**Kick-off: five-way CF63 cross**

Builders of ultra-high-vacuum systems need a junction that joins a pump, a valve, gauges and a viewport, and can also serve as a small chamber. Their bolted-on parts often have fixed hole positions, so with ordinary crosses a valve handle or viewport ends up at the wrong angle. We will make 400 a year.

**Ports and fit**
- Five ports: four in a flat cross, and the fifth square to them at the rear.
- Each mating face is 105 ±0.5 mm from the centre, with axes square within 0.5 degrees, to suit existing frames.
- Every port takes standard CF63 parts to ISO 3669: 113.5 mm outside, eight 8.4 mm holes on 92.2 mm, copper gasket 82.35 x 63.7 x 2 mm, M8 bolts at 20 N m.
- The sixth side faces a rack wall. Nothing may stand more than 65 mm from the centre there.
- On each of the three axes, at least one port must accept its mate at any angle, set by hand with under 10 N at the rim.

**Duty**
- Full vacuum inside, one atmosphere outside; 1e-12 mbar after baking.
- Helium leak rate at most 1e-9 mbar l/s, with each joint testable after bolting.
- Baking at 450 °C, bolted up, several times a year.
- At least 100 l/s for nitrogen between opposite ports.
- At most 6 kg, since one person holds it while starting the bolts.

**Cost and means**
- Works cost under €350.
- We have sheet cutting and forming, CNC milling and turning, TIG welding, vacuum brazing, chemical cleaning and leak testing. Suppliers cover castings, forgings, bar and tube, ceramics, plating and heat treatment.

**Design reasoning**

**What the vacuum and the bolts ask**

One atmosphere is a small load on a tube this size. The bolts are the large one. An M8 at 20 N m pulls about 20 / (0.2 x 0.008) = 12.5 kN, so eight pull 100 kN on each port. Whatever lets a port turn must carry that force.

Baking at 450 °C rules out elastomers and grease. The pressure target rules out pockets that leak gas slowly into the vacuum, so every weld must be unbroken on the vacuum side. Any outside weld must be short, leaving the gap behind it open to air.

**A bore that passes 100 l/s**

Opposite faces are 210 mm apart. A 66 mm bore passes 12 x 6.6³ / 21 = 164 l/s as a long tube, and about 115 l/s with the entrance loss. A 60 mm bore would give about 90 l/s and fail. I take tube of 70 mm outside and 66 mm bore.

A larger tube takes away the shoulder that a rotatable flange needs. At 76 mm outside, the bearing face would shrink to about 1.5 mm wide and see some 280 MPa, above the yield of 304L, about 200 MPa.

Away from the seams, the 2 mm wall is ample. Its hoop stress is 0.1 x 34 / 2 = 1.7 MPa, and I estimate that the plain tube buckles near 100 bar.

**Five tubes that close the sixth side themselves**

One choice is a bored block with tube stubs. An 80 mm cube leaves 5 mm beside each tube for its weld. It starts as 0.512 dm³ x 7.9 = 4.0 kg of steel, and the finished cross would weigh about 6.5 kg. A tighter block can save the mass, but not the boring or most of the waste.

Another is one straight tube with three branches let into its side. With full bores, the left and right openings almost meet at the front, and the rear opening removes the back. Only a sliver 2 mm thick would hold the two halves together.

So all five tubes are mitred at 45 degrees and meet at the centre. Each of the four arms has three mitres, toward its two neighbours and the rear branch. The branch has four. On the side without a port, the arms run on to the centre and close the wall in an X. No cap is needed, and the flange rims, 56.75 mm from the centre, are the furthest things out on that side.

Stock tube is sawn and milled, with no dies to pay for at 400 a year. The flat mitres need a fit-up gap under 0.2 mm.

**Turning a port to any angle**

Slots in a fixed flange don't work. With eight bolts, each slot would have to span 45 degrees to cover every angle, and the slots would join into one.

I split the flange instead. A welded insert carries the knife edge, and a loose ring round it carries the bolt holes. The ring turns in air, so the sliding gap needs no seal.

Each split port adds a piece to turn. Making all five rotatable would add 800 pieces a year, so cost decides for three: right, bottom and rear, one on each axis. Top and left get fixed flanges, with holes straddling the centre planes.

**Keeping the loose ring from jamming**

The ring's recess is 82.5 mm across, which also centres the gasket. The insert is 82.3 mm, giving 0.2 mm of play across the diameter. If it kept that size to its back, its diagonal would be about 82.9 mm, and a tilted ring could wedge. Only a 3 mm land therefore has the full diameter. Behind it a 10 degree taper falls to 81 mm. The longest diagonal is then 82.35 mm, which passes.

The ring weighs about 0.85 kg. With a dry friction of 0.5, turning it takes roughly 8.5 x 0.5 x 41 / 57 = 3 N at the rim. It can also slide back about 47 mm along the tube.

**Carrying 100 kN through the rib**

The insert's back lies 12 mm behind the mating face. The ring is 22 mm thick, which leaves a 10 mm rib behind the insert. Its 71.5 mm bore clears the tube by 0.75 mm all round. Rib and insert bear between 71.5 and 80.4 mm diameter, about 1,060 mm², so the pressure is 94 MPa at most.

The bolts pull about 8 mm outside the middle of that bearing face, which tries to dish the ring. If the rib took all 100 kN, the moment would be 100,000 x 8.1 / 2π = 129 N m. Across a bolt hole, a 19 mm ring has a section modulus of about 0.49 cm³ and would see some 260 MPa, above the yield of 304L even cold. At 22 mm the sum is 129 / 0.65 = 198 MPa. The meeting faces take part of the load, so the true figure is lower, but it needs a bolting test.

The rings are of 316LN, whose cold yield is about 280 MPa. I kept 304L for the other pieces, for cost. At 450 °C the rings' yield falls to about 130 MPa, and rings thick enough for it would take the cross past 6 kg. Either the meeting faces' share, once worked out, brings the stress below that, or the rings need a steel that stays strong when hot, such as 1.4980. The inserts' 94 MPa is also above the hot yield of 304L, about 85 MPa. They should change to 316LN, which isn't in the model yet.

**The knife edge and its leak path**

The tip lies on 77.2 mm diameter, 0.65 mm under the face. When two faces meet on a 2 mm gasket, each tip sinks 0.35 mm into the copper. The 20 degree outer flank pushes the copper against the recess wall. Two opposite vee grooves, 0.8 mm deep, lead helium from the rim to the gasket.

Flanges and inserts of 304L, and rings of 316LN, are turned from hollow bar, which avoids boring out the middle. Flanges and rings are then drilled and grooved. Face-side sizes that set the seal are cut in one chucking. Low carbon keeps the welded steel from losing its corrosion resistance at the seams.

**Welding in an order that works**

The sockets in flanges and inserts are 70.3 mm across and stop the tube 8 mm behind the mating face. The 97 mm arm length therefore sets the 105 mm reach. Tube and flange bores are flush at 66 mm, so the torch can fuse the joint from inside.

Bought ER308L rod, 1.6 mm, makes the outside stitches.

1. Degrease the pieces, clamp the five tubes in a fixture and tack them. Stitch the four outside crotches between arms.
2. Weld the eight seams under argon purge. Dress the centre tack flush and round the tube ends.
3. Slide on the three rings, recess outward. They cannot go on later.
4. Seat and weld the three inserts and the two fixed flanges, the latter with their holes clocked.
5. Mask the sealing faces, pickle and passivate; clean, leak-test and cap.

**Check against the brief**

- CF63 interface on five ports: met, 113.5 mm outside with eight 8.4 mm holes on 92.2 mm, and an 82.5 mm recess for the 82.35 mm gasket. The 22 mm rings need bolts 4.5 mm longer than a 17.5 mm flange does. M8 bolts at 20 N m: met by the sum, with 198 MPa in the rings against a cold yield of about 280 MPa; to be tested.
- Reach and squareness: 105 mm and 90 degrees nominal; to be tested after welding.
- Sixth side within 65 mm: met, 56.75 mm.
- Any angle on each axis: met, as the loose rings on right, bottom and rear turn all round. Effort under 10 N: to be tested; estimate 3 N.
- 100 l/s: met by calculation, about 115 l/s.
- One atmosphere outside: to be tested on the whole body, as the seams see more stress than the plain tube. Their stress has yet to be calculated.
- 1e-12 mbar and the leak rate: to be tested. Each joint has its leak grooves.
- Baking at 450 °C: not met by the sum, with 198 MPa in the rings against a hot yield of about 130 MPa. This stays open until the meeting faces' share is known or the ring steel is changed, and the inserts are of 316LN; then to be tested. The rings may relax above 300 °C, so the bolts must be tightened again afterwards.
- 6 kg: met, 0.73 dm³ x 7.9 = 5.8 kg.
- €350: not costed; stock, machining and welding must be priced before release. At 400 a year, no piece needs its own die.

One handling weakness remains. Stood on a bench on any rotatable port, the body sinks 0.65 mm through the loose ring and rests on its knife edge. That port needs a cap first.

design.py (build123d, millimetres) builds the pieces and their assembly, and ends with product, the parts list, where each made piece names the folder of its shop programs. Its other words: bodies: what moves as one, the first standing still; joins: how the copies of a body hold; joints: a tree, each at 0 in the pose drawn; holds_by: the pair that keeps a setting, or hand, or load; stops: copies that meet at the end of a range; order: each copy with the way it comes from, and how far; show: about six seconds of the product at work; part_of: the larger machine; yearly: how many are made in a year; spec: the ratings, loads, sizes and flows of such a product; fills: oil, gas, sand, potting or vacuum in a vessel, not drawn.

FILE: design.py
"""CF five-way cross, DN63: two fixed flanges, and one rotatable flange on each axis."""
from math import cos, radians, tan

from build123d import *


# Body
REACH = 105  # centre to each mating face
TUBE_D = 70
BORE = 66
MITRE = 45
ARM_MITRES = (0, 180, 90)  # toward the two neighbouring arms, and toward the branch
BRANCH_MITRES = (0, 180, 90, 270)  # toward the four arms

# Mating face: CF63, ISO 3669
FLANGE_D = 113.5
FLANGE_T = 17.5
BOLTS = 8
BOLT_CIRCLE = 92.2
BOLT_HOLE = 8.4
RECESS_D = 82.5  # the wall that traps the copper gasket
RECESS_DEPTH = 1.2
KNIFE_D = 77.2
KNIFE_DEPTH = 0.65
KNIFE_SLOPE = 20  # outer flank; the inner flank is square to it

# Flange details
RIM_CHAMFER = 1
EDGE_BREAK = 0.3
RECESS_BREAK = 0.15  # leads the gasket in, and leaves a land beside each bolt hole
WALL_FOOT = 0.9  # a fixed flange's flank runs out flat at the wall, 0.3 under the seated gasket
RIM_GROOVE_W = 0.7
RIM_GROOVE_DEPTH = 0.3
LEAK_DEPTH = 0.8  # two 90 degree vees lead helium to the gasket
LEAK_END_R = RECESS_D / 2 - 0.3  # they end just inside the recess wall, clear of the knife edge

# Welds
SOCKET_D = 70.3  # takes the tube
SOCKET_LEAD = 0.5
SETBACK = 8  # mating face to the tube's end; the flush bores are fused there, and the bead isn't drawn
STITCH_THROAT = 1.6  # the short outside fillet between two arms
STITCH_ARC = 36
RIPPLES = 7
RIPPLE_R = 3

# Rotatable flange
RING_T = 22  # leaves a rib behind the insert that carries the bolts' 100 kN
INSERT_D = 82.3  # runs in the ring's recess
SHOULDER = 12  # mating face to the insert's back
LAND = 3  # only this much of the insert's rim centres the ring
RELIEF_D = 81  # behind the land: no diagonal of the insert spans the recess, so a tilted ring can't wedge
RELIEF_TAPER = 10  # leads the ring up onto the land
RIB_ROOT = 0.8
RIB_BORE = 71.5
RIB_CHAMFER = 0.7

# Turn of each flange about its port
FIXED_CLOCK = 45  # the holes straddle the centre planes
RING_CLOCK = {"right": 18, "bottom": 0, "rear": 0}

TUBE_L = REACH - SETBACK
FIRST_BOLT = 180 / BOLTS  # from a leak groove
SLOPE = tan(radians(KNIFE_SLOPE))
KNIFE_FOOT_D = KNIFE_D - 2 * (RECESS_DEPTH - KNIFE_DEPTH) * SLOPE
TAPER_L = (INSERT_D - RELIEF_D) / 2 / tan(radians(RELIEF_TAPER))
SEAM_R = TUBE_D / 2 * cos(radians(MITRE))  # the seam's curve in a crotch
NECK = REACH - RING_T - TUBE_D / 2  # free tube along which an unbolted ring slides back
STITCH_STOP = STITCH_THROAT / cos(radians(MITRE)) - (RIB_BORE - TUBE_D) / 2 - RIB_CHAMFER  # what a stitch takes of it
RING_SLIDE = {"right": NECK - STITCH_STOP, "bottom": NECK - STITCH_STOP, "rear": NECK}


def flank_z(d):
    """Height of the knife edge's outer flank at a diameter; the mating face is z = 0."""
    return -KNIFE_DEPTH - (d - KNIFE_D) / 2 * SLOPE


LAND_Z = flank_z(INSERT_D) - LAND


def mitred_tube(sides):
    """A tube along z, its mitres meeting at the origin, the centre of the cross."""
    with BuildPart() as tube:
        with BuildSketch():
            Circle(TUBE_D / 2)
            Circle(BORE / 2, mode=Mode.SUBTRACT)
        extrude(amount=TUBE_L)
        chamfer(tube.edges().group_by(Axis.Z)[-1].sort_by(SortBy.RADIUS)[-1], EDGE_BREAK)
        for side in sides:
            split(bisect_by=Plane(Rot(Z=side) * Rot(Y=-MITRE)))
    return tube.part


def bolt_disc(thickness):
    """What fixed flange and bolt ring share: rim, bolt holes and leak grooves."""
    with BuildPart() as disc:
        with BuildSketch():
            Circle(FLANGE_D / 2)
        extrude(amount=-thickness)
        chamfer(disc.edges().filter_by(GeomType.CIRCLE), RIM_CHAMFER)
        with PolarLocations(BOLT_CIRCLE / 2, BOLTS, FIRST_BOLT):
            Hole(BOLT_HOLE / 2)
        chamfer(disc.edges(Select.LAST).filter_by(GeomType.CIRCLE), EDGE_BREAK)
        with BuildSketch(Plane.XZ), Locations((FLANGE_D / 2, -thickness / 2)):
            Rectangle(2 * RIM_GROOVE_DEPTH, RIM_GROOVE_W)
        revolve(mode=Mode.SUBTRACT)
        for side in (1, -1):
            with BuildSketch(Plane.YZ.offset(side * LEAK_END_R)):
                RegularPolygon(LEAK_DEPTH, 4)
            extrude(amount=side * (FLANGE_D / 2 - LEAK_END_R), mode=Mode.SUBTRACT)
    return disc.part


def port_hollow(depth, flank_d):
    """The inside of fixed flange and insert: gasket recess, knife edge, bore and tube socket."""
    with BuildPart() as hollow:
        with BuildSketch(Plane.XZ):
            with BuildLine():
                Polyline((0, 0), (RECESS_D / 2 + RECESS_BREAK, 0), (RECESS_D / 2, -RECESS_BREAK),
                         (RECESS_D / 2, flank_z(flank_d)), (flank_d / 2, flank_z(flank_d)), (KNIFE_D / 2, -KNIFE_DEPTH),
                         (KNIFE_FOOT_D / 2, -RECESS_DEPTH), (BORE / 2, -RECESS_DEPTH), (BORE / 2, -SETBACK),
                         (SOCKET_D / 2, -SETBACK), (SOCKET_D / 2, SOCKET_LEAD - depth),
                         (SOCKET_D / 2 + SOCKET_LEAD, -depth), (0, -depth), close=True)
            make_face()
        revolve()
    return hollow.part


def make_arm_tube():
    return mitred_tube(ARM_MITRES)


def make_branch_tube():
    return mitred_tube(BRANCH_MITRES)


def make_fixed_flange():
    with BuildPart() as flange:
        add(bolt_disc(FLANGE_T))
        add(port_hollow(FLANGE_T, RECESS_D - 2 * WALL_FOOT), mode=Mode.SUBTRACT)
    return flange.part


def make_insert():
    """The welded half of a rotatable flange: it carries the knife edge."""
    with BuildPart() as insert:
        with BuildSketch(Plane.XZ):
            with BuildLine():
                Polyline((0, 0), (INSERT_D / 2, 0), (INSERT_D / 2, LAND_Z), (RELIEF_D / 2, LAND_Z - TAPER_L),
                         (RELIEF_D / 2, -SHOULDER), (0, -SHOULDER), close=True)
            make_face()
        revolve()
        chamfer(insert.edges().sort_by(Axis.Z)[0], EDGE_BREAK)
        add(port_hollow(SHOULDER, INSERT_D), mode=Mode.SUBTRACT)
    return insert.part


def make_bolt_ring():
    """The loose half: its recess centres insert and gasket, and its rib bears on the insert's back."""
    with BuildPart() as ring:
        add(bolt_disc(RING_T))
        CounterBoreHole(RIB_BORE / 2, RECESS_D / 2, SHOULDER)
        chamfer(ring.edges(Select.LAST).sort_by(Axis.Z)[0], RIB_CHAMFER)
        fillet(ring.edges().filter_by_position(Axis.Z, -SHOULDER - EDGE_BREAK, EDGE_BREAK - SHOULDER)
               .filter_by(GeomType.CIRCLE).sort_by(SortBy.RADIUS)[-1], RIB_ROOT)
    return ring.part


def make_stitch_weld():
    """The filler as it lies melted into a crotch: a rippled fillet about z, its middle on +x."""
    with BuildPart() as stitch:
        with PolarLocations(SEAM_R + STITCH_THROAT - RIPPLE_R, RIPPLES, -STITCH_ARC / 2, STITCH_ARC, endpoint=True):
            Sphere(RIPPLE_R, rotation=(0, 0, 180))
        with Locations((-SEAM_R, 0)):
            for lean in (MITRE, -MITRE):
                Cylinder(TUBE_D / 2, 2 * TUBE_L, rotation=(0, lean, 90), mode=Mode.SUBTRACT)
    return stitch.part


# Each port's frame: origin at the centre of the cross, z outward
CENTRE = Pos(Z=REACH)
PORT = {"top": CENTRE, "right": CENTRE * Rot(Y=90), "bottom": CENTRE * Rot(Y=180),
        "left": CENTRE * Rot(Y=270), "rear": CENTRE * Rot(X=-90)}
FACE = {port: place * Pos(Z=REACH) for port, place in PORT.items()}
OUT = {port: Vector([round(v) for v in place.z_axis.direction]) for port, place in PORT.items()}
ARMS = ("top", "right", "bottom", "left")
FIXED = ("top", "left")
ROTATABLE = ("right", "bottom", "rear")
SEAMS = [(port, ARMS[n - 1]) for n, port in enumerate(ARMS)]
MITRE_PLANE = {(a, b): Plane(CENTRE.position, x_dir=OUT[a] + OUT[b], z_dir=OUT[a] - OUT[b]) for a, b in SEAMS}

if __name__ == "__main__":
    arm, stitch = make_arm_tube(), make_stitch_weld()
    flange, insert, ring = make_fixed_flange(), make_insert(), make_bolt_ring()
    assembly = Compound(children=[
        *[PORT[port] * arm for port in ARMS],  # Arm tube
        PORT["rear"] * make_branch_tube(),  # Branch tube-1
        *[MITRE_PLANE[seam].location * Pos(X=SEAM_R) * stitch for seam in SEAMS],  # Stitch weld
        *[FACE[port] * Rot(Z=FIXED_CLOCK) * flange for port in FIXED],  # Fixed flange
        *[FACE[port] * insert for port in ROTATABLE],  # Insert
        *[FACE[port] * Rot(Z=RING_CLOCK[port]) * ring for port in ROTATABLE],  # Bolt ring
    ])


def copies(piece, places):
    return {place: f"{piece}-{n}" for n, place in enumerate(places, 1)}


STEEL = "stainless steel 304L"
TUBE = copies("Arm tube", ARMS) | copies("Branch tube", ["rear"])
KNIFE = copies("Fixed flange", FIXED) | copies("Insert", ROTATABLE)
RING = copies("Bolt ring", ROTATABLE)
STITCH = copies("Stitch weld", SEAMS)
BACK_STOP = {"right": STITCH["right", "top"], "bottom": STITCH["bottom", "right"], "rear": TUBE["top"]}

product = {
    "name": "CF63 five-way cross with three rotatable flanges",
    "yearly": 400,
    "pieces": {
        "Arm tube": {"folder": "arm_tube", "material": STEEL, "finish": "satin stainless steel"},
        "Branch tube": {"folder": "branch_tube", "material": STEEL, "finish": "satin stainless steel"},
        "Fixed flange": {"folder": "fixed_flange", "material": STEEL, "finish": "stainless steel"},
        "Insert": {"folder": "insert", "material": STEEL, "finish": "stainless steel"},
        "Bolt ring": {"folder": "bolt_ring", "material": "stainless steel 316LN", "finish": "stainless steel"},
        # A weld call-out: fed by hand from straight rod, and drawn as deposited
        "Stitch weld": {"bought": "TIG filler rod ER308L 1.6, AWS A5.9", "material": "stainless steel 308L",
                        "finish": "stainless steel"},
    },
    "bodies": {"cross": [*TUBE.values(), *STITCH.values(), *KNIFE.values()],
               **{f"{port} ring": [RING[port]] for port in ROTATABLE}},
    # TIG welds: unbroken on the vacuum side, only stitched outside, so that no gas is trapped.
    # The tack where the four arms' points meet is dressed flush
    "joins": [
        *[[TUBE[a], TUBE[b], "weld"] for a, b in SEAMS],
        *[[TUBE["rear"], TUBE[port], "weld"] for port in ARMS],
        *[[STITCH[seam], TUBE[port], "weld"] for seam in SEAMS for port in seam],
        *[[KNIFE[port], TUBE[port], "weld"] for port in PORT],
    ],
    # A ring turns all round; its range is its slide, with the neighbouring rings seated.
    # In service the mate's eight M8 bolts, not the hand, hold it against its insert; they are not drawn
    "joints": [{"name": port, "type": "turn-slide", "on": "cross", "moves": f"{port} ring",
                "at": FACE[port].position, "axis": OUT[port], "range": [-RING_SLIDE[port], 0], "holds_by": "hand"}
               for port in ROTATABLE],
    "stops": [
        *[{"joint": f"{port}.slide", "at": 0, "between": [RING[port], KNIFE[port]]} for port in ROTATABLE],
        *[{"joint": f"{port}.slide", "at": -RING_SLIDE[port], "between": [RING[port], BACK_STOP[port]]}
          for port in ROTATABLE],
    ],
    # The five tubes are clamped in a fixture and tacked together before any seam is run
    "order": [
        {"put": [TUBE["rear"]]},
        *[{"put": [TUBE[port]], "from": OUT[port], "travel": 60} for port in ARMS],
        *[{"put": [STITCH[seam]], "from": MITRE_PLANE[seam].x_dir, "travel": 60} for seam in SEAMS],
        *[{"put": [RING[port]], "from": OUT[port], "travel": 30} for port in ROTATABLE],
        *[{"put": [KNIFE[port]], "from": OUT[port], "travel": 30} for port in PORT],
    ],
    "show": [{"move": {f"{port}.{way}": to for port in ROTATABLE}, "seconds": seconds}
             for way, to, seconds in (("slide", -25, 1), ("turn", 200, 2), ("slide", 0, 1), ("turn", 0, 2))],
    "fills": [{"in": TUBE["rear"], "of": "vacuum", "litres": 1.5}],  # the whole weldment is the vessel
    # In use it hangs by its bolted flanges. On a bench it needs a cap under the bottom port,
    # or the weldment sinks 0.65 through the loose ring onto its knife edge
    "part_of": "ultra-high vacuum system",
    "spec": {
        "mates": [[(KNIFE | RING)[port], "CF63 flange", FACE[port].position, OUT[port]] for port in PORT],
        # range_c is meant for service, bake_c for a bake-out, after which the bolts are tightened again.
        # The bolt sum puts the rings above their hot yield, so both upper limits are to be tested
        "vacuum": [*TUBE.values(), *KNIFE.values()], "mbar": 1e-12, "bake_c": 450, "range_c": [-196, 300],
        "flows": [{"of": "vacuum", "bore": BORE, "in": CENTRE.position + OUT[port] * TUBE_L,
                   "out": CENTRE.position + OUT["rear"] * TUBE_L} for port in ARMS],
        "loads": [{"in": tube, "bar": -1} for tube in TUBE.values()],
        "size": [2 * REACH, REACH + FLANGE_D / 2, 2 * REACH], "grams": 5700,
    },
}
